Hello,

We sell accessories for one model of sport motorcycle and want an adjustable rearset kit: left and right footrests that sit further up and back than the standard ones, with the gear pedal on the left and the rear brake pedal on the right. We expect to sell 600 kits a year. It is a premium accessory, so finish counts, but it mustn't be priced like a race part.

Each side bolts to two M8 frame threads, 80.5 mm apart, one plumb above the other. The rider needs at least four footrest positions, spread over 15 mm or more fore and aft, and pedals that adjust for boot length. Nothing may stand out more than 140 mm from the frame faces. The pair should weigh under 2 kg.

Each footrest must be at least 65 mm long and carry 900 N at its middle with a margin of 1.5. Allow for 150 N on the gear pedal and 350 N on the brake pedal. Boots must not slip, and heels need guarding. Everything lives in rain, salt and grit, and footrest ends scrape the road.

The gearbox shaft is 12 mm with 30 serrations and a 9.5 mm groove. The link to it spans about 250 mm and must adjust by 10 mm. Pedal leverage over the link must not exceed 3.5 to 1 in any setting, and the pedal needs 10 degrees of free swing each way.

The standard brake cylinder stays. It has two M6 fixings at 45 mm, and an M8 pushrod parallel to their line, 22 mm off it and 10 mm in from the mounting face. It needs 8 mm of stroke within 20 degrees of pedal. The brake-light pull switch has a 14 mm barrel.

Dealers will show both sides assembled on a small counter stand, with a foot no bigger than 150 x 120 mm.

Regards

## Design

**What the rider's feet do to it**

- Footrest: 900 N at mid-peg, 55 mm out from the plate that carries it, is 50 N·m of bending there.
- Gear pedal: 150 N at 149 mm against a 48.2 mm link arm puts 150 × 149 / 48.2 = 460 N in the link.
- Brake pedal: 350 N at 124 mm against a 30.2 mm rear arm, at worst 19° off square to the pushrod, gives 350 × 124 / (30.2 × cos 19°) = 1,520 N. I design for 1,550 N.

**Moving the footrest without letting it slip**

1. *Two plates a side.* A base stays on the frame. A carrier holds peg, pedal and heel guard, and moves as one piece, so the pedal keeps its place relative to the peg.

2. *Tapped holes, not slots.* The carrier's two M8 screws are 43.2 mm apart, and the peg sits 90 mm behind their middle. The couple is 900 × 90 / 43.2 = 1.9 kN a screw, or about 2 kN with the direct share. An M8 at 20 N·m clamps with about 12.5 kN, and at a friction of 0.15 that holds 1.9 kN. A slotted plate would therefore be on the point of slipping at 900 N, with no margin. In holes, the screws bear what friction doesn't.

3. *Five settings in a checkerboard.* The step is 7.5 mm, but only diagonal neighbours are used, so the nearest threads are 10.6 mm apart with 2.6 mm of metal between them. A full 7.5 mm grid would run 8 mm holes into each other. With the frame bolts plumb, the settings span 22 mm fore and aft and 11 mm in height.

4. *8.4 mm carrier holes.* Both screws have to enter at every setting. The price is that a slipped joint can let the peg move 0.2 / 21.6 × 93 = 0.9 mm from its middle place.

**One axis for peg and pedal**

5. *The pedal turns on the peg's axis, but carries none of the rider's weight.* A pedal running straight on an M10 bolt would leave the bolt to take 48 N·m alone. That is about 770 MPa, past the 640 MPa yield of an 8.8 bolt. Instead, a flanged stainless sleeve, 19.94 mm outside and 10.2 mm inside, is clamped between carrier and peg. In bending it sees 48.3 N·m / 725 mm³ = 67 MPa. That needs a bolt tight enough to keep the sleeve's ends shut; its preload and torque are still to be worked out.

6. *Tight bolt, free pedal.* The sleeve's journal is 17.2 mm long. Hub and bush flange together are 17.0 mm, which leaves 0.2 mm of end float. The bush is PTFE-lined. There is no seal.

7. *Peg.* It is 28 mm in diameter, knurled, and 78 mm long with a screwed-in acetal cap that takes the scraping. From frame face to cap tip the stack is 10 + 13 + 1.4 + 17.2 + 2 + 69 + 9 = 122 mm.

**Getting the toe's force to the gearbox**

8. *Gear pedal.* This is an 8 mm bell crank with three toe holes and two link holes, 48.2 and 58.7 mm from the pivot. A third link hole at 37.8 mm would put the leverage at 149 / 37.8 = 3.9, past the limit of 3.5. The rod end goes on the crank's inner face, because the rod runs forward along the toe arm and would meet the toe peg outside. The rod then passes the arm with 1.7 mm to spare.

9. *Link.* A 10 mm hexagon rod has a right-hand rod end at one end and a left-hand one at the other, so turning the rod sets pedal height. A cranked arm clamps on the serrated shaft, and its pinch screw crosses the shaft's groove, so the arm can't slide off.

**Reaching a brake cylinder that hangs inboard**

10. *A swivelling post, not a cranked pedal.* The pushrod runs 45 mm inboard of the pedal's outer face. A one-piece crank would need a block thicker than that. With a steel post overhung from a boss, the pedal is 26 mm thick at most. The post turns in two lined bushes.

11. *Pedal angle.* It rests 15° below level and sinks 18°, so the rear arm finishes nearly square to the pushrod and moves it 9.3 mm. A light spring round the pushrod helps the cylinder's own.

12. *Cylinder mounting.* The right guard's two M6 screws run on inward through the carrier and carry the cylinder.

**Showing it on a counter**

13. *Back to back on one column.* The bases stand 18 mm apart. The brake post reaches 15 mm inboard of its base, and when the loose pedal swings far back, the post passes the other side's peg bolt with 0.9 mm to spare. One M6 bolt holds both lower ears. Its long tip also catches the loose gear pedal.

14. *Screwed to the counter.* Standing loose, the stand would tip over under about 13 N (22 N × 49 / 82) on a footpeg's tip. The foot therefore has a countersunk 5.5 mm hole near each corner, and takes four 5 × 45 mm wood screws, which aren't in the parts list yet. If someone leans on a tip with 200 N, each of the two far screws is pulled with 200 × 82 / 86 / 2 = 95 N, which 22 mm of thread in a wooden top holds. The set itself gives way sooner. The M6 bolt at 7 N·m clamps it with about 5.8 kN, and friction on the 18 mm spacer then resists 5,800 × 0.15 × 6.6 mm = 5.7 N·m, while 200 N on the right peg, 99 mm to one side, turns it with 20 N·m. From about 58 N, the set can therefore swing down round the bolt.

**Making 600 kits**

Casting or forging dies would be spread over too few parts, so the solid parts are cut from stock.

- Bases, carriers, pedals and guards: 6061-T6 plate, milled. Windows and slots have corner radii of 3.5 mm or more, so a 6 mm cutter fits.
- Pegs, toe pegs, collars and stand spacers: 6061-T6 bar, turned. Peg flats are milled.
- Shift rod: 6061-T6 hexagon, sawn, turned and tapped.
- Gearbox arm: 6061-T6, milled, broached and slit.
- Sleeves: 303 stainless, turned. Caps: acetal, turned.
- Pushrod post: 42CrMo4 hexagon, turned, cross-drilled and zinc plated.
- Switch bracket: 1.2 mm steel, cut, bent and zinc plated.
- Return spring: 1.2 mm stainless wire, coiled.
- Stand foot and column: 6061-T6, milled and turned.
- Aluminium is anodised 10 µm, with bush seats masked.
- Bought: screws, nuts, washers, lined bushes and rod ends.

**Putting it together**

1. Press the bushes into the pedals; fit toe pegs, link screw and pushrod post.
2. Screw each carrier to its base through the collars, then fit the guard.
3. Pass the peg bolt and washer through from inside; add sleeve, pedal, thrust washer and peg. Hold the peg by its flats and tighten. Screw in the cap.
4. Screw the column to the foot and the foot to the counter, then bolt both sets to the column with their spacers.
5. Join rod, rod ends and gearbox arm. These, the spring, the switch bracket and the M4 screw for the switch's spring lie loose until the kit is on the motorcycle.

**Check against the brief**

- Positions: met; five, over 22 mm, against four over 15 mm. The 11 mm of height is modest. Whether they are further up and back than standard isn't shown; I must ask the buyer where the standard peg sits.
- Pedal reach: met; 21 mm on the gear pedal, 13 mm on the brake.
- Stand-out of 140 mm: met, 122 mm.
- Peg length: met, 78 mm against 65 mm.
- Mass under 2 kg: estimated at 1.5 kg, to be weighed.
- 900 N with a margin of 1.5: to be tested. The carrier is the weak link, and I estimate that it yields at about 1.8 kN.
- Pedal loads: to be tested. Estimated peaks are 110 MPa (gear) and 130 MPa (brake), against a yield of 276 MPa.
- Leverage of 3.5 at most: not shown. It runs from 128 / 58.7 = 2.2 to 149 / 48.2 = 3.1 with the rod square to its arm, but passes 3.5 at 28° off square. That angle has to be worked out for each setting, swing included, from the gearbox shaft's place.
- Gear pedal swing: met in both link holes, at 12° each way against 10°. In a third one at 37.8 mm, the rod would clear the carrier only with the pedal set below level.
- Link adjustment: met; 15 mm against 10 mm, with 9 mm of thread still engaged, nearly all of it lengthening. The settings move the peg by 22 mm, so at the far ones the gearbox arm may also have to move round its serrations, 7 mm a tooth.
- Brake stroke: met, 9.3 mm in 18° against 8 mm in 20°.
- Fit to frame and cylinder: met on the sizes given, with holes 80.5 and 45 mm apart. The pushrod's end moves 1.7 mm sideways over the stroke.
- Fit to gearbox shaft: not shown. The pinch screw clears the groove's floor by 7.8 − 3 − 9.5 / 2 = 0.05 mm, which tolerances can use up, so its hole must move outward.
- Fit to switch: to be tested. The bracket takes the barrel, but its place on the motorcycle is not settled and has to be measured there.
- Boot grip: to be tested in the wet. Heels: met, with a guard each side. Scraping: met, with caps that can be changed.
- Weather and grit: to be tested. The unsealed pivots will need cleaning, and seals if grit wears them.
- Stand foot: met, 130 × 98 mm against 150 × 120 mm. It tips over easily unless screwed down, which costs the dealer four holes in the counter top; the buyer has yet to agree to them. Even then, about 58 N on a footpeg can swing its set down round the M6 bolt, which is not yet cured: each base needs a second fixing to the column. The gear pedal sinks only 3° on the stand before it meets the bolt.
- Cost: not costed; quotes are needed before release. Finish: to be judged on a sample.

design.py (build123d, millimetres) builds the pieces and their assembly, and ends with product, the parts list, where each made piece names the folder of its shop programs. Its other words: bodies: what moves as one, the first standing still; joins: how the copies of a body hold; joints: a tree, each at 0 in the pose drawn; holds_by: the pair that keeps a setting, or hand, or load; stops: copies that meet at the end of a range; order: each copy with the way it comes from, and how far; show: about six seconds of the product at work; slack: loose by nature, but captive; beside: lies by the product; part_of: the larger machine; yearly: how many are made in a year; spec: the ratings, loads, sizes and flows of such a product.

FILE: design.py
"""Adjustable motorcycle rearsets: the shift set and the brake set on a display stand, with the loose pieces of the kit."""
import math
from itertools import pairwise

from build123d import *


# Plates lie in XY with their outer face up, as for the left set; the right set is mirrored.
# An outline is a list of circles (x, y, r), anticlockwise, joined by tangents; a negative r is a hollow.
LEFT, RIGHT = 1, -1
M6_CLEAR, M6_SINK, M8_CLEAR, M8_CLOSE, M10_CLEAR = 6.6, 13.5, 8.5, 8.4, 10.2
BEVEL, EDGE = 3, 1  # wide and small chamfers
RUN_OUT, RUN_OUT_R, OVERCUT = 0.5, 2, 0.3  # what is left of a wide chamfer at a boss, its blend there, its run past the edge

# Base: the origin of base, carrier and guard is the lower frame ear
BASE_T, WEB_T, WEB_BLEND_R = 10, 4, 3.5
EARS, EAR_R = [(0, 0), (-52.5, 61)], 10.5  # M8 frame bolts; fitted, one is plumb above the other
EAR_BORE_D, EAR_BORE_DEPTH = 17, 5
CARRIER_BOLTS = [(-16, 70), (16, 41)]  # in ISO 273 fine holes: what friction doesn't hold, they bear in shear
SETTING_STEP = 7.5
SETTINGS = [(a * SETTING_STEP, b * SETTING_STEP) for a, b in [(0, 0), (1, 1), (2, 2), (2, 0), (3, 1)]]
SETTING_HOLES = [(x + a, y + b) for x, y in CARRIER_BOLTS for a, b in SETTINGS]
LOBE_R = 9.5
BASE_OUTLINE = [(*EARS[0], EAR_R), (56, -7.5, -40), (*SETTING_HOLES[9], LOBE_R), (*SETTING_HOLES[7], LOBE_R), (20.5, 68.5, -6.5),
                (*SETTING_HOLES[4], LOBE_R), (*SETTING_HOLES[2], LOBE_R), (-30, 83.5, -10), (*EARS[1], EAR_R), (-17, 44, -6), (0.5, 28.5, -6)]
WEB_OUTLINE = [(-2, 14, 4), (14, 30, 4), (-12, 57, 4), (-36, 57, 4)]

# Carrier
CARRIER_T, LUG_T, FLOOR_T = 13, 8, 9
PIVOT, PIVOT_R, BOSS_R, BLEND_R = (84, 96.5), 13.5, 10, 6.5
CARRIER_OUTLINE = [(*CARRIER_BOLTS[1], BOSS_R), (143.5, -62.5, -150), (*PIVOT, PIVOT_R), (-7, 90.5, -12), (*CARRIER_BOLTS[0], BOSS_R), (-5.5, 50.5, -10)]
CARRIER_POCKET = [(13.5, 66.5, 4.5), (25, 58, 5.5), (48.5, 77.5, 6)]
CARRIER_WINDOW = [(13.5, 66.5, 3.5), (25, 58, 4.5), (35, 69.5, 6.5)]
GUARD_BOLTS = {LEFT: [(33, 101.5), (71, 116.5)], RIGHT: [(-16.5, 108), (28.5, 106)]}  # right: master cylinder, M6 at 45 mm, its bore about 22 mm off their line
LUGS = {LEFT: [[(x, y, 7.5), (x + 3, y - 14, 7)] for x, y in GUARD_BOLTS[LEFT]],
        RIGHT: [[(*GUARD_BOLTS[RIGHT][0], 8), (16, 85, 3), (46, 92, 3), (*GUARD_BOLTS[RIGHT][1], 8), (6.5, 117, -15)]]}
COLLAR_D, COLLAR_H, COLLAR_FLOOR, COLLAR_BORE = 15.9, 7, 2, 13.5
COLLAR_SEAT_D, COLLAR_SEAT_DEPTH = 16, 5

# Heel guards
GUARD_T, GUARD_EDGE = 5, 1.5
GUARD_TOP = {LEFT: (46.5, 217), RIGHT: (-10, 198.5)}
GUARD_OUTLINE = {
    LEFT: [(*GUARD_BOLTS[LEFT][0], 7), (54.5, 99.5, -14), (*GUARD_BOLTS[LEFT][1], 7), (80.5, 129.5, -8), (70.5, 177.5, 15), (*GUARD_TOP[LEFT], 7.5)],
    RIGHT: [(*GUARD_BOLTS[RIGHT][0], 7.5), (6, 96.5, -14), (*GUARD_BOLTS[RIGHT][1], 7.5), (24, 168.5, 15), (*GUARD_TOP[RIGHT], 7.5), (-21, 127.5, -12)]}
GUARD_SLOTS = {
    LEFT: [[(42.5, 163.5, 3.5), (55, 202, 3.5), (48.5, 207.5, 3.5)], [(49, 130, 3.5), (75, 179, 5), (67, 190, 3.5)]],
    RIGHT: [[(0.5, 137.5, 3.5), (4, 183.5, 4.5), (-5, 188, 5)], [(14, 122, 4), (26, 166, 7.5), (18.5, 174, 5)]]}

# Levers: the origin is the pivot, on the arm's inner face; the toe screws are sunk in that face
LEVER_T, LEVER_EDGE, HUB_R, HUB_BOSS_R, HUB_L = 8, 1.5, 16, 15, 15.5
SHIFT_TOE_HOLES = [(-144.5 + 10 * i, -36.5 + 3 * i) for i in range(3)]
LINK_HOLES = [(-4.5, -48 - 10.5 * i) for i in range(2)]  # M6 right through: fitted, the rod end goes on the inner face, and the rod passes behind the toe peg
SHIFT_OUTLINE = [(0, 0, HUB_R), (-59, 23.5, -45), (*SHIFT_TOE_HOLES[2], 8.5), (*SHIFT_TOE_HOLES[0], 8), (-104, -65.5, -30),
                 (-15.5, -39.5, -4), (*LINK_HOLES[1], 6.5), (10, -23, -8)]
SHIFT_WINDOW = [(-36, -27.5, 3.5), (-13.5, -27.5, 3.5), (-17, -23, 5.5)]
SHIFT_RELIEF = 2  # chamfer round the back of the window
SHIFT_EYE, SHIFT_EYE_D = (-45.5, -28), 6
BRAKE_TOE_HOLES = [(-124, 0), (-111, -9)]
POST_HOLE, POST_BOSS_R, POST_BOSS_L = (29.5, 6.5), 10, 26  # the boss reaches in beside the carrier, to bear the overhung post
BRAKE_REST, BRAKE_STROKE = 15, 18  # fitted, the pedal rests so far below level and sinks so far: the rear arm comes square to the pushrod, and drives it 9 mm
ANCHOR_HOLE = (-50, -23)  # M4, for the screw that holds the switch spring, which passes under the carrier
BRAKE_OUTLINE = [(0, 0, HUB_R), (-66, 53, -67), (*BRAKE_TOE_HOLES[0], 10), (-60, 70, 104), (*POST_HOLE, POST_BOSS_R + 1)]
BRAKE_BOSS = [(0, 0, HUB_BOSS_R), (*POST_HOLE, POST_BOSS_R)]  # the rear arm is as thick as the hub, not cranked

# Pivots: flanged, PTFE-lined bushes ISO 3547 in H7 seats; a flange is as thick as the wall
BUSH_BORE, BUSH_D, BUSH_L, BUSH_FLANGE_D, BUSH_GRIP = 20, 23, 16.5, 30, 0.05  # one in each hub, flange outward
POST_BUSH_BORE, POST_BUSH_D, POST_BUSH_L, POST_BUSH_FLANGE_D = 10, 12, 12, 18  # one in each end of the post's boss
BUSH_WALL, POST_BUSH_WALL = (BUSH_D - BUSH_BORE) / 2, (POST_BUSH_D - POST_BUSH_BORE) / 2
JOURNAL_D, END_FLOAT, FLANGE_D, FLANGE_T = 19.94, 0.2, 30, 1.4  # the sleeve
JOURNAL_L = HUB_L + BUSH_WALL + END_FLOAT
THRUST_D, THRUST_T, PEG_WASHER_T = 27, 2, 2  # the bush's flange runs on the thrust washer, the hub's inner face on the sleeve's flange

# Footpeg and cap; the tread is diamond knurled
PEG_D, PEG_L, NECK_D, NECK_L = 28, 69, 24, 15
PEG_FLATS, PEG_FLATS_Z = 21, (2, 11)  # 21 mm spanner
NECK_COVE = (13, 2, 1)  # place, radius, depth
END_COVE = (61.5, 5, 2.5)
RING_PITCH, RING_W, RING_DEPTH = 8.5, 0.8, 0.6
RINGS = [NECK_L + RING_PITCH * i for i in range(1, 5)]
CAP_D, CAP_RIM, CAP_H = 26.5, 4.5, 9
CAP_STUD_D, CAP_STUD_L, CAP_CORE_D, CAP_RELIEF_L = 16, 20, 13, 4  # M16: a scraped cap is screwed out

# Toe peg
TOE_D, TOE_L, TOE_BORE_D, TOE_BORE_DEPTH = 16, 43, 9, 22
TOE_COVES = [(10.5 + 10.5 * i, 6, 1.5) for i in range(3)]

# Pushrod post, of bar supplied hardened and tempered: z = 0 is the shoulder that runs on the lever
POST_AF, POST_HEX_L, POST_L, POST_CROSS = 14, 17, 28, 10  # M8 pushrod, in line with a master cylinder that sits on the nuts of its two screws
POST_NECK_D, POST_NECK_R, POST_COLLAR_D, POST_COLLAR_L = 10, 2, 13.5, 3
POST_JOURNAL_D, POST_ROOT_R, POST_LEAD_IN, POST_THREAD_L = 9.94, 0.8, 0.5, 11
POST_JOURNAL_L = POST_BOSS_L + 2 * POST_BUSH_WALL + END_FLOAT

# Shift rod and rod ends: one thread is left-handed, so that turning the rod sets the pedal's height
ROD_AF, ROD_L, ROD_END_D, ROD_END_L = 10, 208, 9.8, 11
ROD_RINGS, ROD_RING_W, ROD_RING_DEPTH = (5.5, 8, 10.5), 1, 0.4
ROD_THREAD_L = 22
EYE_D, EYE_W, EYE_L, EYE_REACH, BALL_D, BALL_W = 18, 6.75, 36, 19.5, 12.7, 9  # male rod end M6, ISO 12240-4
ROD_CENTRES = ROD_L + 2 * EYE_REACH

# Gearbox arm: the shift shaft lies along X
ARM_H, ARM_TIP_H, ARM_W, ARM_PAD = 18, 12, 16, (26, 32)
ARM_BACK, ARM_KNEE, ARM_TIP, ARM_HOLE = 15.5, -10, -40, -34
ARM_CORNERS = [(0, ARM_BACK, 1.5), (0, ARM_KNEE, 1.5), (5, ARM_KNEE, 4), (ARM_PAD[0], -26, 5), (ARM_PAD[0], ARM_TIP, 0.5),
               (ARM_PAD[1], ARM_TIP, 0.5), (ARM_PAD[1], -24, 6), (ARM_W, -8.5, 5), (ARM_W, ARM_BACK, 1.5)]
SPLINE_D, SPLINE_BORE, SPLINE_TEETH = 12, 11, 30  # 12 mm serrated shift shaft
PINCH = (8, 7.8)  # the M6 screw passes through the shaft's groove, 1.2 mm under its teeth, and keeps the arm on
SLIT_W = 1.5

# Return spring, which goes round the pushrod and helps the master cylinder's own: turns, mean radius and pitch of each stretch
SPRING_WIRE = 1.2
SPRING_COILS = [(0.75, 10.4, 0), (5.5, 10.4, 6.2), (0.5, 9.8, 6.2), (0.5, 8.6, 6.2), (0.5, 7.2, 6.2), (0.5, 6, 6.2), (0.75, 5.6, 0)]

# Switch bracket: the origin is the switch hole
BRACKET_T, BRACKET_W, BRACKET_REACH, BRACKET_H, BRACKET_BEND_R, BRACKET_CORNER_R = 1.2, 19.5, 13.5, 32, 1.2, 2
SWITCH_HOLE_D, BRACKET_HOLES = 14.5, (14.5, 25.5)
ANCHOR_L, ANCHOR_HEAD_D, ANCHOR_HEAD_H, ANCHOR_NUT_Z = 45, 8, 2.3, 38  # the M4 screw that the switch spring hooks to; fitted, its nut locks it in the brake lever

# Stand
FOOT, FOOT_CHAMFER, FOOT_CORNER_R = (130, 98, 23), 5, 5.5
FOOT_BORE_D, FOOT_BORE_DEPTH = 15, 10
COUNTER_HOLES, COUNTER_CLEAR, COUNTER_SINK = (104, 74), 5.5, 10.5  # for 5 mm wood screws into the counter: loose, the stand tips over easily
EAR_HEIGHT, COLUMN_D, TONGUE_T, TONGUE_L = 86, 20, 7, 22
COLUMN_L = EAR_HEIGHT + COLUMN_D / 2 - FOOT[2]
SPACER_D, SPACER_L = 18, 5.5
STAND_BOLT_L = 60  # threaded to the head; its tip stands out under the shift lever

# Tapped blind holes: thread size, depth of thread, depth of drill
PEG_THREAD, CAP_THREAD, COLUMN_THREAD = (10, 24, 29), (CAP_STUD_D, 24, 33), (8, 16, 21)

# Distances from the middle of the stand
BASE_Y = TONGUE_T / 2 + SPACER_L
CARRIER_Y = BASE_Y + BASE_T
SLEEVE_Y = CARRIER_Y + CARRIER_T
HUB_Y = SLEEVE_Y + FLANGE_T + END_FLOAT / 2
LEVER_Y = HUB_Y + HUB_L - LEVER_T
THRUST_Y = SLEEVE_Y + FLANGE_T + JOURNAL_L
PEG_Y = THRUST_Y + THRUST_T
POST_BOSS_Y = LEVER_Y + LEVER_T - POST_BOSS_L

RIGHT_LEAN, SHIFT_ANGLE, BRAKE_ANGLE, POST_ANGLE, ROD_YAW, ARM_YAW = 9.5, 26.5, 41, 12, 7.3, 3
ARM_AT, SPRING_AT, BRACKET_AT, ANCHOR_AT = (-91.4, -110.3), (-63.3, -101.5), (-53, -128.5), (2.5, -150.5)
ARM_TILT, BRACKET_YAW, ANCHOR_YAW = 4.7, 21.5, 126  # the gearbox arm lies on the head of its pinch screw

ON_FLOOR = (Align.CENTER, Align.CENTER, Align.MIN)
TAP_DRILL = {4: 3.3, 6: 5, 8: 6.8, 10: 8.5, 16: 14}


def outline(circles):
    """The face inside a belt laid round the circles."""
    spans = []
    for (x0, y0, r0), (x1, y1, r1) in pairwise([*circles, circles[0]]):
        heading = math.atan2(y1 - y0, x1 - x0) - math.asin((r1 - r0) / math.hypot(x1 - x0, y1 - y0))
        out = Vector(math.sin(heading), -math.cos(heading))
        spans.append((Vector(x0, y0) + out * r0, Vector(x1, y1) + out * r1))
    with BuildLine() as belt:
        for (a, b), (c, _) in pairwise([*spans, spans[0]]):
            Line(a, b)
            TangentArc(b, c, tangent=b - a)
    return Face(belt.wire())


def blended(shapes, radius, grow=0):
    """The faces as one, with the corners between them rounded."""
    with BuildSketch() as joined:
        for shape in shapes:
            add(shape)
        offset(amount=radius)
        offset(amount=grow - radius)
    return joined.sketch


def bevelled(circles, bosses, height):
    """What the wide chamfer leaves of a plate; it runs out at the bosses."""
    rounds = [Face(Wire.make_circle(r + BEVEL - RUN_OUT, Plane((x, y, 0)))) for x, y, r in bosses]
    with BuildPart() as body:
        extrude(blended([outline(circles), *rounds], RUN_OUT_R, OVERCUT), height)
        chamfer(body.faces().sort_by(Axis.Z)[-1].edges(), BEVEL + OVERCUT)
    return body.part


def handed(part, side):
    return part if side == LEFT else part.mirror(Plane.YZ)


def make_base(side):
    with BuildPart() as rib:
        extrude(outline(BASE_OUTLINE), BASE_T)
        add(bevelled(BASE_OUTLINE, [(*ear, EAR_R) for ear in EARS], BASE_T), mode=Mode.INTERSECT)
    with BuildPart() as base:
        extrude(blended([outline(BASE_OUTLINE), outline(WEB_OUTLINE)], WEB_BLEND_R), WEB_T)
        add(rib.part)
        with Locations(Plane.XY.offset(BASE_T)):
            with Locations(*EARS):
                CounterBoreHole(M8_CLEAR / 2, EAR_BORE_D / 2, EAR_BORE_DEPTH)
            with Locations(*SETTING_HOLES):
                Hole(8 / 2)
    return handed(base.part, side)


def make_carrier(side):
    bosses = [*[(*bolt, BOSS_R) for bolt in CARRIER_BOLTS], (*PIVOT, PIVOT_R)]
    with BuildPart() as frame:
        extrude(outline(CARRIER_OUTLINE), CARRIER_T)
        add(bevelled(CARRIER_OUTLINE, bosses, CARRIER_T), mode=Mode.INTERSECT)
    with BuildPart() as carrier:
        extrude(blended([outline(CARRIER_OUTLINE), *map(outline, LUGS[side])], BLEND_R), LUG_T)
        add(frame.part)
        extrude(Pos(Z=FLOOR_T) * outline(CARRIER_POCKET), CARRIER_T, mode=Mode.SUBTRACT)
        chamfer(carrier.faces().sort_by(Axis.Z)[-1].inner_wires()[0].edges(), EDGE)
        extrude(outline(CARRIER_WINDOW), FLOOR_T, mode=Mode.SUBTRACT)
        with Locations(Plane.XY.offset(CARRIER_T)):
            with Locations(*CARRIER_BOLTS):
                CounterBoreHole(M8_CLOSE / 2, COLLAR_SEAT_D / 2, COLLAR_SEAT_DEPTH)
            with Locations(PIVOT):
                Hole(M10_CLEAR / 2)
            with Locations(*GUARD_BOLTS[side]):
                Hole((6 if side == LEFT else M6_CLEAR) / 2)
    return handed(carrier.part, side)


def make_guard(side):
    with BuildPart() as guard:
        with BuildSketch():
            add(outline(GUARD_OUTLINE[side]))
            add([outline(slot) for slot in GUARD_SLOTS[side]], mode=Mode.SUBTRACT)
        extrude(amount=GUARD_T)
        chamfer(guard.faces().sort_by(Axis.Z)[-1].edges(), GUARD_EDGE)
        with Locations(*GUARD_BOLTS[side], GUARD_TOP[side]):
            Hole(M6_CLEAR / 2)
    return handed(guard.part, side)


def lever_blank(circles, boss, toe_holes):
    with BuildPart() as lever:
        extrude(outline(circles), LEVER_T)
        chamfer(lever.faces().sort_by(Axis.Z)[-1].edges(), LEVER_EDGE)
        extrude(boss, LEVER_T - HUB_L)
        with Locations((0, 0, LEVER_T)):
            CounterSinkHole(BUSH_D / 2, BUSH_D / 2 + BUSH_WALL, counter_sink_angle=90)
        with Locations(*[Pos(hole) * Rot(X=180) for hole in toe_holes]):
            CounterSinkHole(M6_CLEAR / 2, M6_SINK / 2, counter_sink_angle=90)
    return lever.part


def make_shift_lever():
    with BuildPart() as lever:
        add(lever_blank(SHIFT_OUTLINE, Face(Wire.make_circle(HUB_BOSS_R)), SHIFT_TOE_HOLES))
        extrude(outline(SHIFT_WINDOW), LEVER_T, mode=Mode.SUBTRACT)
        back, *_, front = lever.edges(Select.LAST).group_by(Axis.Z)
        chamfer(front, EDGE)
        chamfer(back, SHIFT_RELIEF)
        with Locations(*LINK_HOLES):
            Hole(6 / 2)
        with Locations(SHIFT_EYE):
            Hole(SHIFT_EYE_D / 2)
    return lever.part


def make_brake_lever():
    with BuildPart() as lever:
        add(lever_blank(BRAKE_OUTLINE, outline(BRAKE_BOSS), BRAKE_TOE_HOLES))
        with Locations((*POST_HOLE, LEVER_T - POST_BOSS_L)):
            Cylinder(POST_BOSS_R, POST_BOSS_L - LEVER_T, align=ON_FLOOR)
        with Locations(Pos(*POST_HOLE, LEVER_T), Pos(*POST_HOLE, LEVER_T - POST_BOSS_L) * Rot(X=180)):
            CounterSinkHole(POST_BUSH_D / 2, POST_BUSH_D / 2 + POST_BUSH_WALL, counter_sink_angle=90)
        with Locations(ANCHOR_HOLE):
            Hole(4 / 2)
    return handed(lever.part, RIGHT)


def drilled(d, depth, core=None):
    """A blind hole from z = 0 upward, ending in the point of a 140 degree drill; core: (d, depth) of the drill beyond a thread or seat."""
    core_d, core_depth = core or (d, depth)
    step = [(d / 2, depth), (core_d / 2, depth)] if core else []
    with BuildPart() as hole:
        with BuildSketch(Plane.XZ):
            Polygon((0, 0), (d / 2, 0), *step, (core_d / 2, core_depth), (0, core_depth + core_d / 2 * math.tan(math.radians(20))), align=None)
        revolve(axis=Axis.Z)
    return hole.part


def tapped(size, depth, drill_depth):
    return drilled(size, depth, (TAP_DRILL[size], drill_depth))


def cove(d, z, radius, depth):
    return Solid.make_torus(d / 2 - depth + radius, radius, Plane.XY.offset(z))


def ring(outer, inner, length, z=0):
    with BuildPart() as tube:
        with BuildSketch(Plane.XY.offset(z)):
            Circle(outer / 2)
            Circle(inner / 2, mode=Mode.SUBTRACT)
        extrude(amount=length)
    return tube.part


def make_footpeg():
    with BuildPart() as peg:
        with BuildSketch(Plane.XZ):
            Polygon((0, 0), (NECK_D / 2 - 0.5, 0), (NECK_D / 2, 0.5), (NECK_D / 2, NECK_L), (PEG_D / 2, NECK_L + (PEG_D - NECK_D) / 2),
                    (PEG_D / 2, PEG_L - 0.5), (PEG_D / 2 - 0.5, PEG_L), (0, PEG_L), align=None)
        revolve(axis=Axis.Z)
        add([cove(NECK_D, *NECK_COVE), cove(PEG_D, *END_COVE)], mode=Mode.SUBTRACT)
        add([ring(PEG_D + 1, PEG_D - 2 * RING_DEPTH, RING_W, z) for z in RINGS], mode=Mode.SUBTRACT)
        with Locations((0, 0, PEG_FLATS_Z[0])), GridLocations(0, PEG_FLATS + 4, 1, 2):
            Box(PEG_D, 4, PEG_FLATS_Z[1] - PEG_FLATS_Z[0], align=ON_FLOOR, mode=Mode.SUBTRACT)
        add(tapped(*PEG_THREAD), mode=Mode.SUBTRACT)
        add(Pos(Z=PEG_L) * Rot(X=180) * tapped(*CAP_THREAD), mode=Mode.SUBTRACT)
    return peg.part


def make_cap():
    with BuildPart() as cap:
        with BuildSketch(Plane.XZ):
            with BuildLine():
                Polyline((0, CAP_H), (0, -CAP_STUD_L), (CAP_CORE_D / 2, -CAP_STUD_L), (CAP_STUD_D / 2, (CAP_STUD_D - CAP_CORE_D) / 2 - CAP_STUD_L),
                         (CAP_STUD_D / 2, -CAP_RELIEF_L), (CAP_CORE_D / 2, -CAP_RELIEF_L), (CAP_CORE_D / 2, 0), (CAP_D / 2, 0), (CAP_D / 2, CAP_RIM))
                TangentArc((0, CAP_H), (CAP_D / 2, CAP_RIM), tangent=(1, 0))
            make_face()
        revolve(axis=Axis.Z)
    return cap.part


def make_toe_peg():
    with BuildPart() as peg:
        Cylinder(TOE_D / 2, TOE_L, align=ON_FLOOR)
        chamfer(peg.edges().filter_by(GeomType.CIRCLE), 0.5)
        add([cove(TOE_D, *c) for c in TOE_COVES], mode=Mode.SUBTRACT)
        Hole(6 / 2)
        add(Pos(Z=TOE_L) * Rot(X=180) * drilled(TOE_BORE_D, TOE_BORE_DEPTH), mode=Mode.SUBTRACT)
    return peg.part


def make_sleeve():
    with BuildPart() as sleeve:
        Cylinder(FLANGE_D / 2, FLANGE_T, align=ON_FLOOR)
        Cylinder(JOURNAL_D / 2, FLANGE_T + JOURNAL_L, align=ON_FLOOR)
        chamfer(sleeve.edges().sort_by(Axis.Z)[-1], 0.3)
        Hole(M10_CLEAR / 2)
    return sleeve.part

def make_collar():
    with BuildPart() as collar:
        Cylinder(COLLAR_D / 2, COLLAR_H, align=ON_FLOOR)
        with Locations((0, 0, COLLAR_H)):
            CounterBoreHole(M8_CLEAR / 2, COLLAR_BORE / 2, COLLAR_H - COLLAR_FLOOR)
    return collar.part


def hexagon(af, length, z=0):
    """Hexagon bar with flats facing Y, its corners turned off at 30 degrees."""
    corner = af * 0.1 * math.tan(math.radians(30))
    with BuildPart() as bar:
        with BuildSketch(Plane.XY.offset(z)):
            RegularPolygon(af / 2, 6, major_radius=False)
        extrude(amount=length)
        with BuildSketch(Plane.XZ):
            Polygon((0, z), (af * 0.49, z), (af * 0.59, z + corner), (af * 0.59, z + length - corner), (af * 0.49, z + length), (0, z + length), align=None)
        revolve(axis=Axis.Z, mode=Mode.INTERSECT)
    return bar.part

def make_post():
    with BuildPart() as post:
        add(hexagon(POST_AF, POST_HEX_L, -POST_L))
        journal, neck_l, tip = POST_JOURNAL_D / 2, POST_L - POST_HEX_L - POST_COLLAR_L, POST_JOURNAL_L + POST_THREAD_L
        with BuildSketch(Plane.XZ) as turned:
            Polygon((0, POST_HEX_L - POST_L), (POST_AF / 2, POST_HEX_L - POST_L), (POST_COLLAR_D / 2, -POST_COLLAR_L), (POST_COLLAR_D / 2, 0), (journal, 0),
                    (journal, POST_JOURNAL_L - POST_LEAD_IN), (journal - POST_LEAD_IN, POST_JOURNAL_L), (3, POST_JOURNAL_L), (3, tip - 0.7), (2.3, tip), (0, tip), align=None)
            fillet(turned.vertices().sort_by_distance((journal, 0, 0))[0], POST_ROOT_R)
            with Locations((POST_NECK_D, -POST_COLLAR_L - neck_l / 2)):
                RectangleRounded(POST_NECK_D, neck_l, POST_NECK_R, mode=Mode.SUBTRACT)
        revolve(axis=Axis.Z)
        with Locations(Plane.XZ.shift_origin((0, 0, POST_CROSS - POST_L))):
            Hole(8 / 2)
    return post.part


def make_rod():
    with BuildPart() as rod:
        with BuildSketch():
            RegularPolygon(ROD_AF / 2, 6, major_radius=False)
        extrude(amount=ROD_L / 2)
        add(ring(2 * ROD_AF, ROD_END_D, ROD_END_L), mode=Mode.SUBTRACT)
        add([ring(2 * ROD_AF, ROD_END_D - 2 * ROD_RING_DEPTH, ROD_RING_W, z - ROD_RING_W / 2) for z in ROD_RINGS], mode=Mode.SUBTRACT)
        add(tapped(6, ROD_THREAD_L, ROD_THREAD_L + 4), mode=Mode.SUBTRACT)
        mirror(about=Plane.XY.offset(ROD_L / 2))
    return rod.part


def spline_points():
    return [tuple(Vector((SPLINE_BORE if i % 2 else SPLINE_D) / 2, 0).rotate(Axis.Z, i * 180 / SPLINE_TEETH))[:2] for i in range(2 * SPLINE_TEETH)]


def arm_plan():
    with BuildSketch() as plan:
        Polygon(*[c[:2] for c in ARM_CORNERS], align=None)
        for x, y, r in ARM_CORNERS:
            fillet(plan.vertices().sort_by_distance((x, y, 0))[0], r)
    return plan.sketch


def make_gearbox_arm():
    with BuildPart() as arm:
        extrude(arm_plan(), ARM_H / 2, both=True)
        with BuildSketch(Plane.YZ):
            Polygon((ARM_TIP, -ARM_TIP_H / 2), (ARM_KNEE, -ARM_H / 2), (ARM_BACK, -ARM_H / 2), (ARM_BACK, ARM_H / 2), (ARM_KNEE, ARM_H / 2), (ARM_TIP, ARM_TIP_H / 2), align=None)
            Polygon(*spline_points(), align=None, mode=Mode.SUBTRACT)
            with Locations((ARM_BACK / 2, 0)):
                Rectangle(ARM_BACK, SLIT_W, mode=Mode.SUBTRACT)
            with Locations((ARM_HOLE, 0)):
                Circle(6 / 2, mode=Mode.SUBTRACT)
        extrude(amount=ARM_PAD[1], mode=Mode.INTERSECT)
        with Locations(Plane((*PINCH, -ARM_H / 2), z_dir=(0, 0, -1))):
            Hole(M6_CLEAR / 2, ARM_H / 2)
            Hole(6 / 2)
    return arm.part


def make_spring():
    points, centre, angle, z, last = [], Vector(), 0, SPRING_WIRE / 2, SPRING_COILS[0][1]
    for turns, radius, pitch in SPRING_COILS:
        centre += Vector(last - radius, 0).rotate(Axis.Z, angle)
        for _ in range(round(turns * 12)):
            points.append(centre + Vector(radius, 0, z).rotate(Axis.Z, angle))
            angle, z, last = angle + 30, z + pitch / 12, radius
    points.append(centre + Vector(last, 0, z).rotate(Axis.Z, angle))
    with BuildPart() as spring:
        with BuildLine():
            path = Spline(*points)
        with BuildSketch(Plane(path @ 0, z_dir=path % 0)):
            Circle(SPRING_WIRE / 2)
        sweep()
    return spring.part


def make_bracket():
    with BuildPart() as bracket:
        with BuildSketch(Plane.XZ) as side:
            back = BRACKET_REACH + BRACKET_T
            Polygon((0, 0), (back, 0), (back, BRACKET_H), (BRACKET_REACH, BRACKET_H), (BRACKET_REACH, BRACKET_T), (0, BRACKET_T), align=None)
            fillet(side.vertices().sort_by_distance((BRACKET_REACH, BRACKET_T, 0))[0], BRACKET_BEND_R)
            fillet(side.vertices().group_by(Axis.X)[-1].sort_by(Axis.Y)[0], BRACKET_BEND_R + BRACKET_T)
        extrude(amount=BRACKET_W / 2, both=True)
        fillet(bracket.edges().filter_by(Axis.X).group_by(Axis.Z)[-1], BRACKET_CORNER_R)
        Cylinder(BRACKET_W / 2, BRACKET_T, align=ON_FLOOR)
        Hole(SWITCH_HOLE_D / 2)
        with Locations(Plane.YZ), Locations(*[(0, z) for z in BRACKET_HOLES]):
            Hole(M6_CLEAR / 2)
    return bracket.part


def make_foot():
    with BuildPart() as foot:
        with BuildSketch():
            RectangleRounded(*FOOT[:2], FOOT_CORNER_R)
        extrude(amount=FOOT[2])
        chamfer(foot.edges().group_by(Axis.Z)[-1], FOOT_CHAMFER)
        with Locations(Plane.YX):
            CounterBoreHole(M8_CLEAR / 2, FOOT_BORE_D / 2, FOOT_BORE_DEPTH)
        with Locations((0, 0, FOOT[2])), GridLocations(*COUNTER_HOLES, 2, 2):
            CounterSinkHole(COUNTER_CLEAR / 2, COUNTER_SINK / 2, counter_sink_angle=90)
    return foot.part


def make_column():
    with BuildPart() as column:
        Cylinder(COLUMN_D / 2, COLUMN_L - COLUMN_D / 2, align=ON_FLOOR)
        with Locations((0, 0, COLUMN_L - COLUMN_D / 2)):
            Sphere(COLUMN_D / 2)
        with Locations((0, 0, COLUMN_L - TONGUE_L)), GridLocations(0, TONGUE_T + COLUMN_D, 1, 2):
            Box(COLUMN_D, COLUMN_D, TONGUE_L, align=ON_FLOOR, mode=Mode.SUBTRACT)
        with Locations(Plane.XZ.shift_origin((0, 0, COLUMN_L - COLUMN_D / 2))):
            Hole(M6_CLEAR / 2)
        add(tapped(*COLUMN_THREAD), mode=Mode.SUBTRACT)
    return column.part


def make_spacer():
    return ring(SPACER_D, M6_CLEAR, SPACER_L)


# Bought parts
def screw(d, length, head, key):
    """head: the half outline of the head, from its bearing face to its top; with four points it is domed."""
    top = head[-1][1]
    with BuildPart() as part:
        with BuildSketch(Plane.XZ):
            with BuildLine():
                Polyline(head[-1], (0, top), (0, -length), (d * 0.4, -length), (d / 2, d * 0.1 - length), (d / 2, head[0][1]), *head[:2])
                if len(head) == 4:
                    ThreePointArc(*head[1:])
                else:
                    Line(*head[1:])
            make_face()
        revolve(axis=Axis.Z)
        with BuildSketch(Plane.XY.offset(top)):
            RegularPolygon(key / 2, 6, major_radius=False)
        extrude(amount=-key * 0.55, mode=Mode.SUBTRACT)
    return part.part


def cap_screw(d, length):
    head, key = {8: (13, 6), 10: (16, 8)}[d]
    return screw(d, length, [(head / 2, 0), (head / 2, d * 0.9), (head / 2 - d * 0.1, d)], key)


def button_screw(length):
    return screw(6, length, [(5.25, 0), (5.25, 0.5), (4.2, 2.1), (2.5, 3.3)], 4)


def make_toe_screw():
    return screw(6, 20, [(3.02, -3.7), (6.7, -0.02), (6.7, 0)], 4)


def make_anchor_screw():
    return screw(4, ANCHOR_L, [(2.1, 0.1 - ANCHOR_HEAD_H), (ANCHOR_HEAD_D / 2, -0.3), (ANCHOR_HEAD_D / 2, 0)], 2.5)


def make_stand_bolt():
    with BuildPart() as bolt:
        Cylinder(6 / 2, STAND_BOLT_L, rotation=(180, 0, 0), align=ON_FLOOR)
        chamfer(bolt.edges().sort_by(Axis.Z)[0], 0.6)
        add(hexagon(10, 4))
    return bolt.part


def nut(d, af, height, insert=0):
    with BuildPart() as part:
        add(hexagon(af, height))
        if insert:
            Cylinder(af * 0.47, height + insert, align=ON_FLOOR)
        Hole(d / 2)
    return part.part


def flanged_bush(bore, d, length, flange_d):
    """z = 0 is the underside of the flange."""
    wall = (d - bore) / 2
    with BuildPart() as bush:
        add([ring(d + BUSH_GRIP, bore, length, wall - length), ring(flange_d, bore, wall)])
        fillet(bush.edges().filter_by(GeomType.CIRCLE).group_by(Axis.Z)[-1].sort_by(SortBy.RADIUS)[0], wall)
    return bush.part


def make_rod_end():
    """The eye's axis is X; the shank points along Z."""
    with BuildPart() as end:
        Sphere(EYE_D / 2, rotation=(0, 90, 0))
        with Locations((0, 0, BALL_D / 2)):
            Cone(4.5, 3, 6.5, align=ON_FLOOR)
            Cylinder(6 / 2, EYE_L - BALL_D / 2, align=ON_FLOOR)
        Box(EYE_W, 2 * EYE_D, 2 * EYE_L, mode=Mode.INTERSECT)
        Sphere(BALL_D / 2 + 0.02, rotation=(0, 90, 0), mode=Mode.SUBTRACT)
    return end.part


def make_ball():
    with BuildPart() as ball:
        Sphere(BALL_D / 2)
        Box(EYE_D, EYE_D, BALL_W, mode=Mode.INTERSECT)
        Hole(6.02 / 2)
    return ball.part


# Places
FRAME = {LEFT: Pos(Z=EAR_HEIGHT) * Rot(X=90), RIGHT: Pos(Z=EAR_HEIGHT) * Rot(Y=RIGHT_LEAN) * Rot(Z=180) * Rot(X=90)}
SIDES, FLIP = (LEFT, RIGHT), Rot(X=180)
WASHER_T, NUT_H, THIN_NUT_H = 1.6, 5.2, 3


def on_set(side, point, y):
    return FRAME[side] * Pos(side * point[0], point[1], y)


def on_lever(side, point, y):
    return on_set(side, PIVOT, 0) * Rot(Z=SHIFT_ANGLE if side == LEFT else -BRAKE_ANGLE) * Pos(side * point[0], point[1], y)


TOE_AT = {LEFT: SHIFT_TOE_HOLES[0], RIGHT: BRAKE_TOE_HOLES[0]}
GUARD_Y = CARRIER_Y + LUG_T
EAR_SEAT_Y = CARRIER_Y - EAR_BORE_DEPTH
COLLAR_Y = SLEEVE_Y - COLLAR_SEAT_DEPTH
LINK_HEAD_Y = LEVER_Y + LEVER_T + THIN_NUT_H + BALL_W  # the link screw is parked outside until it clamps the rod end and the nut to the inner face
POST = on_lever(RIGHT, POST_HOLE, POST_BOSS_Y - POST_BUSH_WALL - END_FLOAT / 2) * Rot(Z=POST_ANGLE)
BALL_ON_ARM = Pos(ARM_PAD[1] + THIN_NUT_H + BALL_W / 2, ARM_HOLE)
ARM = Pos(*ARM_AT, EYE_D / 2) * Rot(Z=ARM_YAW) * Rot(X=ARM_TILT) * BALL_ON_ARM.inverse()
ARM_BALL = ARM * BALL_ON_ARM * Rot(Y=90)
ROD_DIP = math.degrees(math.asin((EYE_D - ROD_AF) / 2 / (ROD_CENTRES - EYE_REACH + NUT_H)))
ROD = Pos(ARM_BALL.position) * Rot(Z=-ROD_YAW) * Rot(X=-90 - ROD_DIP)
FAR_EYE = ROD * Pos(Z=ROD_CENTRES) * FLIP * Rot(Z=90)
ANCHOR = Pos(*ANCHOR_AT, ANCHOR_HEAD_D / 2) * Rot(Z=ANCHOR_YAW) * Rot(Y=-89.6)

if __name__ == "__main__":
    footpeg, cap, toe_peg, sleeve, collar, spacer = make_footpeg(), make_cap(), make_toe_peg(), make_sleeve(), make_collar(), make_spacer()
    bush, post_bush = flanged_bush(BUSH_BORE, BUSH_D, BUSH_L, BUSH_FLANGE_D), flanged_bush(POST_BUSH_BORE, POST_BUSH_D, POST_BUSH_L, POST_BUSH_FLANGE_D)
    thrust_washer, peg_washer, washer = ring(THRUST_D, 10.5, THRUST_T), ring(20, 10.5, PEG_WASHER_T), ring(12, 6.4, WASHER_T)
    m6_nut, thin_nut, m6x18, rod_end, ball = nut(6, 10, NUT_H), nut(6, 10, THIN_NUT_H), button_screw(18), make_rod_end(), make_ball()
    assembly = Compound(children=[
        Location() * make_foot(),  # Stand foot-1
        Pos(Z=FOOT[2]) * make_column(),  # Stand column-1
        Pos(Z=FOOT_BORE_DEPTH) * FLIP * cap_screw(8, 25),  # Column screw-1
        *[on_set(s, EARS[0], TONGUE_T / 2) * spacer for s in SIDES],  # Stand spacer
        *[on_set(s, EARS[0], EAR_SEAT_Y) * washer for s in SIDES],  # Washer
        on_set(RIGHT, EARS[0], EAR_SEAT_Y + WASHER_T) * make_stand_bolt(),  # Stand bolt-1
        on_set(LEFT, EARS[0], EAR_SEAT_Y + WASHER_T) * m6_nut,  # Nut-1
        on_set(LEFT, EARS[0], BASE_Y) * make_base(LEFT),  # Left base-1
        on_set(RIGHT, EARS[0], BASE_Y) * make_base(RIGHT),  # Right base-1
        on_set(LEFT, EARS[0], CARRIER_Y) * make_carrier(LEFT),  # Left carrier-1
        on_set(RIGHT, EARS[0], CARRIER_Y) * make_carrier(RIGHT),  # Right carrier-1
        *[on_set(s, p, COLLAR_Y) * collar for s in SIDES for p in CARRIER_BOLTS],  # Collar
        *[on_set(s, p, COLLAR_Y + COLLAR_FLOOR) * cap_screw(8, 20) for s in SIDES for p in CARRIER_BOLTS],  # Carrier screw
        on_set(LEFT, EARS[0], GUARD_Y) * make_guard(LEFT),  # Left heel guard-1
        on_set(RIGHT, EARS[0], GUARD_Y) * make_guard(RIGHT),  # Right heel guard-1
        *[on_set(LEFT, p, GUARD_Y + GUARD_T) * button_screw(12) for p in GUARD_BOLTS[LEFT]],  # Guard screw
        *[on_set(RIGHT, p, GUARD_Y + GUARD_T) * button_screw(35) for p in GUARD_BOLTS[RIGHT]],  # Cylinder screw
        *[on_set(RIGHT, p, CARRIER_Y) * FLIP * m6_nut for p in GUARD_BOLTS[RIGHT]],  # Nut
        *[on_set(s, PIVOT, CARRIER_Y) * FLIP * peg_washer for s in SIDES],  # Peg washer
        *[on_set(s, PIVOT, CARRIER_Y - PEG_WASHER_T) * FLIP * cap_screw(10, 55) for s in SIDES],  # Peg bolt
        *[on_set(s, PIVOT, SLEEVE_Y) * sleeve for s in SIDES],  # Pivot sleeve
        *[on_set(s, PIVOT, HUB_Y + HUB_L) * bush for s in SIDES],  # Bush
        *[on_set(s, PIVOT, THRUST_Y) * thrust_washer for s in SIDES],  # Thrust washer
        *[on_set(s, PIVOT, PEG_Y) * footpeg for s in SIDES],  # Footpeg
        *[on_set(s, PIVOT, PEG_Y + PEG_L) * cap for s in SIDES],  # End cap
        on_lever(LEFT, (0, 0), LEVER_Y) * make_shift_lever(),  # Shift lever-1
        on_lever(RIGHT, (0, 0), LEVER_Y) * make_brake_lever(),  # Brake lever-1
        *[on_lever(s, TOE_AT[s], LEVER_Y + LEVER_T) * toe_peg for s in SIDES],  # Toe peg
        *[on_lever(s, TOE_AT[s], LEVER_Y) * FLIP * make_toe_screw() for s in SIDES],  # Toe screw
        on_lever(LEFT, LINK_HOLES[1], LINK_HEAD_Y) * button_screw(20),  # Link screw-1
        on_lever(LEFT, LINK_HOLES[1], LINK_HEAD_Y - THIN_NUT_H) * thin_nut,  # Link nut-1
        POST * make_post(),  # Pushrod post-1
        on_lever(RIGHT, POST_HOLE, POST_BOSS_Y) * FLIP * post_bush,  # Post bush-1
        on_lever(RIGHT, POST_HOLE, POST_BOSS_Y + POST_BOSS_L) * post_bush,  # Post bush-2
        POST * Pos(Z=POST_JOURNAL_L) * ring(18, 6.4, WASHER_T),  # Post washer-1
        POST * Pos(Z=POST_JOURNAL_L + WASHER_T) * nut(6, 10, NUT_H, 1.8),  # Lock nut-1
        ROD * Pos(Z=EYE_REACH) * make_rod(),  # Shift rod-1
        ROD * rod_end,  # Rod end-1
        ROD * Pos(Z=EYE_REACH - NUT_H) * m6_nut,  # Nut-4
        ARM_BALL * ball,  # Rod end ball-1
        FAR_EYE * rod_end,  # Left-hand rod end-1
        FAR_EYE * Pos(Z=EYE_REACH - NUT_H) * Rot(Z=90) * m6_nut,  # Left-hand nut-1
        FAR_EYE * Rot(Y=90) * ball,  # Left-hand rod end ball-1
        ARM * make_gearbox_arm(),  # Gearbox arm-1
        ARM * Pos(*PINCH, -ARM_H / 2) * FLIP * m6x18,  # Pinch screw-1
        ARM_BALL * Pos(Z=BALL_W / 2) * m6x18,  # Arm screw-1
        ARM_BALL * Pos(Z=-BALL_W / 2 - THIN_NUT_H) * thin_nut,  # Link nut-2
        Pos(*SPRING_AT) * make_spring(),  # Return spring-1
        Pos(*BRACKET_AT) * Rot(Z=BRACKET_YAW) * make_bracket(),  # Switch bracket-1
        ANCHOR * make_anchor_screw(),  # Anchor screw-1
        ANCHOR * Pos(Z=-ANCHOR_NUT_Z) * Rot(Z=90) * nut(4, 7, 3.2),  # Anchor nut-1
    ])


def made(folder, finish="#c4161c anodised aluminium", material="aluminium 6061-T6", **more):
    return {"folder": folder, "material": material, "finish": finish, **more}


def thread(d, z0, z1, male=False, at=(0, 0)):
    return {"male": male, "d": d, "pitch": {4: 0.7, 6: 1, 10: 1.5, 16: 2}[d], "from": [*at, z0], "to": [*at, z1]}


def put(names, way, travel=60):
    return {"put": names.split(", "), "from": list(way), "travel": travel}


def axis_of(place):
    return {"at": list(place.position), "axis": list(place.z_axis.direction)}


def set_steps(side, n, hand, lever):
    """Builds one set; n is the set's own number, from which its copies are numbered."""
    out, back = Vector(0, -side, 0), Vector(0, side, 0)
    if side == LEFT:
        link = [{"group": "link screw", "steps": [put("Link screw-1", out), put("Link nut-1", back)]}, put("@link screw", out)]
        guard = [put("Guard screw-1, Guard screw-2", out)]
    else:
        link = [put("Post bush-1", back), put("Post bush-2", out), put("Pushrod post-1", back), put("Post washer-1", out), put("Lock nut-1", out)]
        guard = [put("Cylinder screw-1, Cylinder screw-2", out), put("Nut-2, Nut-3", back)]
    return {"group": f"{hand} set", "steps": [
        put(f"{hand} base-1", out), put(f"{hand} carrier-1", out), put(f"Collar-{2 * n - 1}, Collar-{2 * n}", out),
        put(f"Carrier screw-{2 * n - 1}, Carrier screw-{2 * n}", out), put(f"{hand} heel guard-1", out), *guard,
        put(f"Peg washer-{n}", back), put(f"Peg bolt-{n}", back), put(f"Pivot sleeve-{n}", out),
        {"group": lever, "steps": [put(f"{lever}-1", out), put(f"Bush-{n}", out), put(f"Toe screw-{n}", back), put(f"Toe peg-{n}", out), *link]},
        put(f"@{lever}", out), put(f"Thrust washer-{n}", out), put(f"Footpeg-{n}", out), put(f"End cap-{n}", out)]}


BLACK, STEEL = "#17171a anodised aluminium", "stainless steel"
UP, DOWN, NEAR, FAR = (0, 0, 1), (0, 0, -1), (0, -1, 0), (0, 1, 0)
ALONG_ROD, ALONG_SHAFT = ROD.z_axis.direction, ARM.x_axis.direction
WEIGHT = {s: list((on_set(s, EARS[0], 0).position - on_set(s, EARS[1], 0).position).normalized()) for s in SIDES}
PUSHROD = on_set(RIGHT, GUARD_BOLTS[RIGHT][1], 0).position - on_set(RIGHT, GUARD_BOLTS[RIGHT][0], 0).position
SHIFT_RANGE, BRAKE_RANGE = [-346, 3.3], [-146, 95.4]  # on the stand
LINED = {"finish": "#3a3836 plastic", "material": "steel"}
EYE = {"finish": "zinc steel", "material": "steel", "threads": [thread(6, 14, EYE_L, True)]}

product = {
    "name": "Adjustable motorcycle rearsets",
    "yearly": 600,
    "part_of": "motorcycle",
    "pieces": {
        "Left base": made("left_base"), "Right base": made("right_base"),
        "Left carrier": made("left_carrier"), "Right carrier": made("right_carrier"),
        "Left heel guard": made("left_heel_guard"), "Right heel guard": made("right_heel_guard"),
        "Shift lever": made("shift_lever", threads=[thread(6, 0, LEVER_T, at=p) for p in LINK_HOLES]), "Brake lever": made("brake_lever"),

        "Footpeg": made("footpeg", threads=[thread(10, 0, PEG_THREAD[1]), thread(CAP_STUD_D, PEG_L, PEG_L - CAP_THREAD[1])]),
        "Toe peg": made("toe_peg"), "Shift rod": made("shift_rod"),
        "End cap": made("end_cap", "black plastic", "acetal (POM)", threads=[thread(CAP_STUD_D, -CAP_RELIEF_L, -CAP_STUD_L, True)]),
        "Collar": made("collar", BLACK), "Gearbox arm": made("gearbox_arm", BLACK),
        "Pivot sleeve": made("pivot_sleeve", STEEL, "stainless steel 303"),
        "Pushrod post": made("pushrod_post", "zinc steel", "alloy steel 42CrMo4", threads=[thread(6, POST_JOURNAL_L, POST_JOURNAL_L + POST_THREAD_L, True)]),
        "Return spring": made("return_spring", STEEL, "stainless spring steel 301"),
        "Switch bracket": made("switch_bracket", "zinc steel", "steel DC01"),
        "Stand foot": made("stand_foot", BLACK), "Stand column": made("stand_column", BLACK), "Stand spacer": made("stand_spacer", BLACK),
        "Carrier screw": {"bought": "ISO4762 M8x20", "finish": STEEL}, "Peg bolt": {"bought": "ISO4762 M10x55", "finish": "zinc steel"},

        "Guard screw": {"bought": "ISO7380 M6x12", "finish": STEEL}, "Cylinder screw": {"bought": "ISO7380 M6x35", "finish": STEEL},
        "Toe screw": {"bought": "ISO10642 M6x20", "finish": "zinc steel"}, "Link screw": {"bought": "ISO7380 M6x20", "finish": STEEL},
        "Arm screw": {"bought": "ISO7380 M6x18", "finish": STEEL}, "Pinch screw": {"bought": "ISO7380 M6x18", "finish": STEEL},
        "Stand bolt": {"bought": f"ISO4017 M6x{STAND_BOLT_L}", "finish": STEEL}, "Column screw": {"bought": "ISO4762 M8x25", "finish": STEEL},
        "Nut": {"bought": "ISO4032 M6", "finish": STEEL}, "Link nut": {"bought": "ISO4035 M6", "finish": "#c9a43e zinc steel", "material": "steel"},
        "Lock nut": {"bought": "ISO7040 M6", "finish": STEEL}, "Washer": {"bought": "ISO7089 M6", "finish": STEEL},
        "Anchor screw": {"bought": "countersunk screw DIN 7991 M4 x 45", "finish": "zinc steel", "material": "steel", "threads": [thread(4, -ANCHOR_HEAD_H, -ANCHOR_L, True)]},
        "Anchor nut": {"bought": "ISO4032 M4", "finish": "zinc steel"},
        "Left-hand nut": {"bought": "stainless nut ISO 4032 M6 left-hand", "finish": STEEL, "material": "stainless steel 304", "threads": [thread(6, 0, NUT_H)]},
        "Thrust washer": {"bought": "stainless wide washer 10.5 x 27 x 2", "finish": STEEL, "material": "stainless steel 304"},
        "Peg washer": {"bought": "ISO7089 M10", "finish": "zinc steel"},
        "Post washer": {"bought": "stainless wide washer ISO 7093 6.4 x 18 x 1.6", "finish": STEEL, "material": "stainless steel 304"},
        "Bush": {"bought": "PTFE-lined flanged bush ISO 3547 20 x 23 x 16.5", **LINED},
        "Post bush": {"bought": "PTFE-lined flanged bush ISO 3547 10 x 12 x 12", **LINED},
        "Rod end": {"bought": "male rod end M6", **EYE}, "Rod end ball": {"bought": "male rod end M6", "finish": "chrome", "material": "steel"},
        "Left-hand rod end": {"bought": "male rod end M6 left-hand", **EYE},
        "Left-hand rod end ball": {"bought": "male rod end M6 left-hand", "finish": "chrome", "material": "steel"},
    },
    "bodies": {
        "frame": ["Stand foot-1"],
        "shift lever": ["Shift lever-1", "Bush-1", "Toe peg-1", "Toe screw-1", "Link screw-1", "Link nut-1"],
        "brake lever": ["Brake lever-1", "Bush-2", "Post bush-1", "Post bush-2", "Toe peg-2", "Toe screw-2"],
        "post": ["Pushrod post-1", "Post washer-1", "Lock nut-1"],
        "gearbox arm": ["Gearbox arm-1", "Pinch screw-1", "Arm screw-1", "Link nut-2", "Rod end ball-1"],
        "free ball": ["Left-hand rod end ball-1"],
    },
    # The carrier, guard, toe, link, arm and pinch screws and the peg bolts also get medium threadlocker, which is listed as no join
    "joins": [["Bush-1", "Shift lever-1", "press"], ["Bush-2", "Brake lever-1", "press"],
              ["Post bush-1", "Brake lever-1", "press"], ["Post bush-2", "Brake lever-1", "press"]],
    "joints": [
        # On the stand the shift lever sinks on to the stand bolt; fitted, the gearbox centres it and stops it at 12 degrees each way
        {"name": "shift", "type": "hinge", "on": "frame", "moves": "shift lever", **axis_of(on_set(LEFT, PIVOT, LEVER_Y)), "range": SHIFT_RANGE, "holds_by": "posed"},
        # On the stand the pedal sinks to plumb, and swings until the post's boss meets the carrier; fitted, the master cylinder limits it to BRAKE_STROKE
        {"name": "brake", "type": "hinge", "on": "frame", "moves": "brake lever", **axis_of(on_set(RIGHT, PIVOT, LEVER_Y) * FLIP), "range": BRAKE_RANGE, "holds_by": "posed"},
        {"name": "swivel", "type": "hinge", "on": "brake lever", "moves": "post", **axis_of(POST)},
        {"name": "arm ball", "type": "ball", "on": "frame", "moves": "gearbox arm", **axis_of(ARM_BALL), "slack": True},
        {"name": "lever ball", "type": "ball", "on": "frame", "moves": "free ball", **axis_of(FAR_EYE * Rot(Y=90)), "slack": True},
    ],
    "stops": [*[{"joint": "shift", "at": end, "between": ["Shift lever-1", "Stand bolt-1"]} for end in SHIFT_RANGE],
              *[{"joint": "brake", "at": end, "between": ["Brake lever-1", "Right carrier-1"]} for end in BRAKE_RANGE]],
    "order": [
        put("Stand foot-1", UP), put("Stand column-1", UP), put("Column screw-1", DOWN), put("Stand spacer-1", NEAR), put("Stand spacer-2", FAR),
        set_steps(LEFT, 1, "Left", "Shift lever"), put("@Left set", NEAR, 150), set_steps(RIGHT, 2, "Right", "Brake lever"), put("@Right set", FAR, 150),
        put("Washer-2", FAR), put("Stand bolt-1", FAR, 100), put("Washer-1", NEAR), put("Nut-1", NEAR),
        {"group": "linkage", "steps": [
            put("Shift rod-1", UP),
            {"group": "front end", "steps": [put("Rod end-1, Rod end ball-1", UP), put("Nut-4", ALONG_ROD)]}, put("@front end", -ALONG_ROD),
            {"group": "rear end", "steps": [put("Left-hand rod end-1, Left-hand rod end ball-1", UP), put("Left-hand nut-1", -ALONG_ROD)]}, put("@rear end", ALONG_ROD),
            put("Arm screw-1", ALONG_SHAFT), put("Link nut-2", -ALONG_SHAFT), put("Gearbox arm-1", -ALONG_SHAFT), put("Pinch screw-1", -ARM.z_axis.direction)]},
        put("@linkage", UP),
        {"group": "anchor", "steps": [put("Anchor screw-1", UP), put("Anchor nut-1", -ANCHOR.z_axis.direction)]}, put("@anchor", UP),
        put("Return spring-1, Switch bracket-1", UP),
    ],
    "spec": {"loads": [{"on": f"Footpeg-{n}", "newtons": 900, "way": WEIGHT[s], "at": list(on_set(s, PIVOT, PEG_Y + PEG_L / 2).position)} for n, s in enumerate(SIDES, 1)]
             + [{"on": "Toe peg-1", "newtons": 150, "way": WEIGHT[LEFT]}, {"on": "Toe peg-2", "newtons": 350, "way": WEIGHT[RIGHT]},
                {"on": "Pushrod post-1", "newtons": 1550, "way": list(PUSHROD.normalized()), "at": list((POST * Pos(Z=POST_CROSS - POST_L)).position)}],
             "mates": [["Pushrod post-1", "M8"], ["Right carrier-1", "holes 45"]]},
    "beside": ["Gearbox arm-1", "Rod end-1", "Left-hand nut-1", "Return spring-1", "Switch bracket-1", "Anchor screw-1", "Anchor nut-1"],
    "show": [*[{"move": {"shift": angle}, "seconds": 0.6} for angle in (-10, -22, -10, 2)],
             *[{"move": {"brake": angle, "swivel": angle}, "seconds": 0.9} for angle in (BRAKE_REST, BRAKE_REST + BRAKE_STROKE, BRAKE_REST)],
             {"move": {"shift": 0, "brake": 0, "swivel": 0}, "seconds": 0.9}],
}
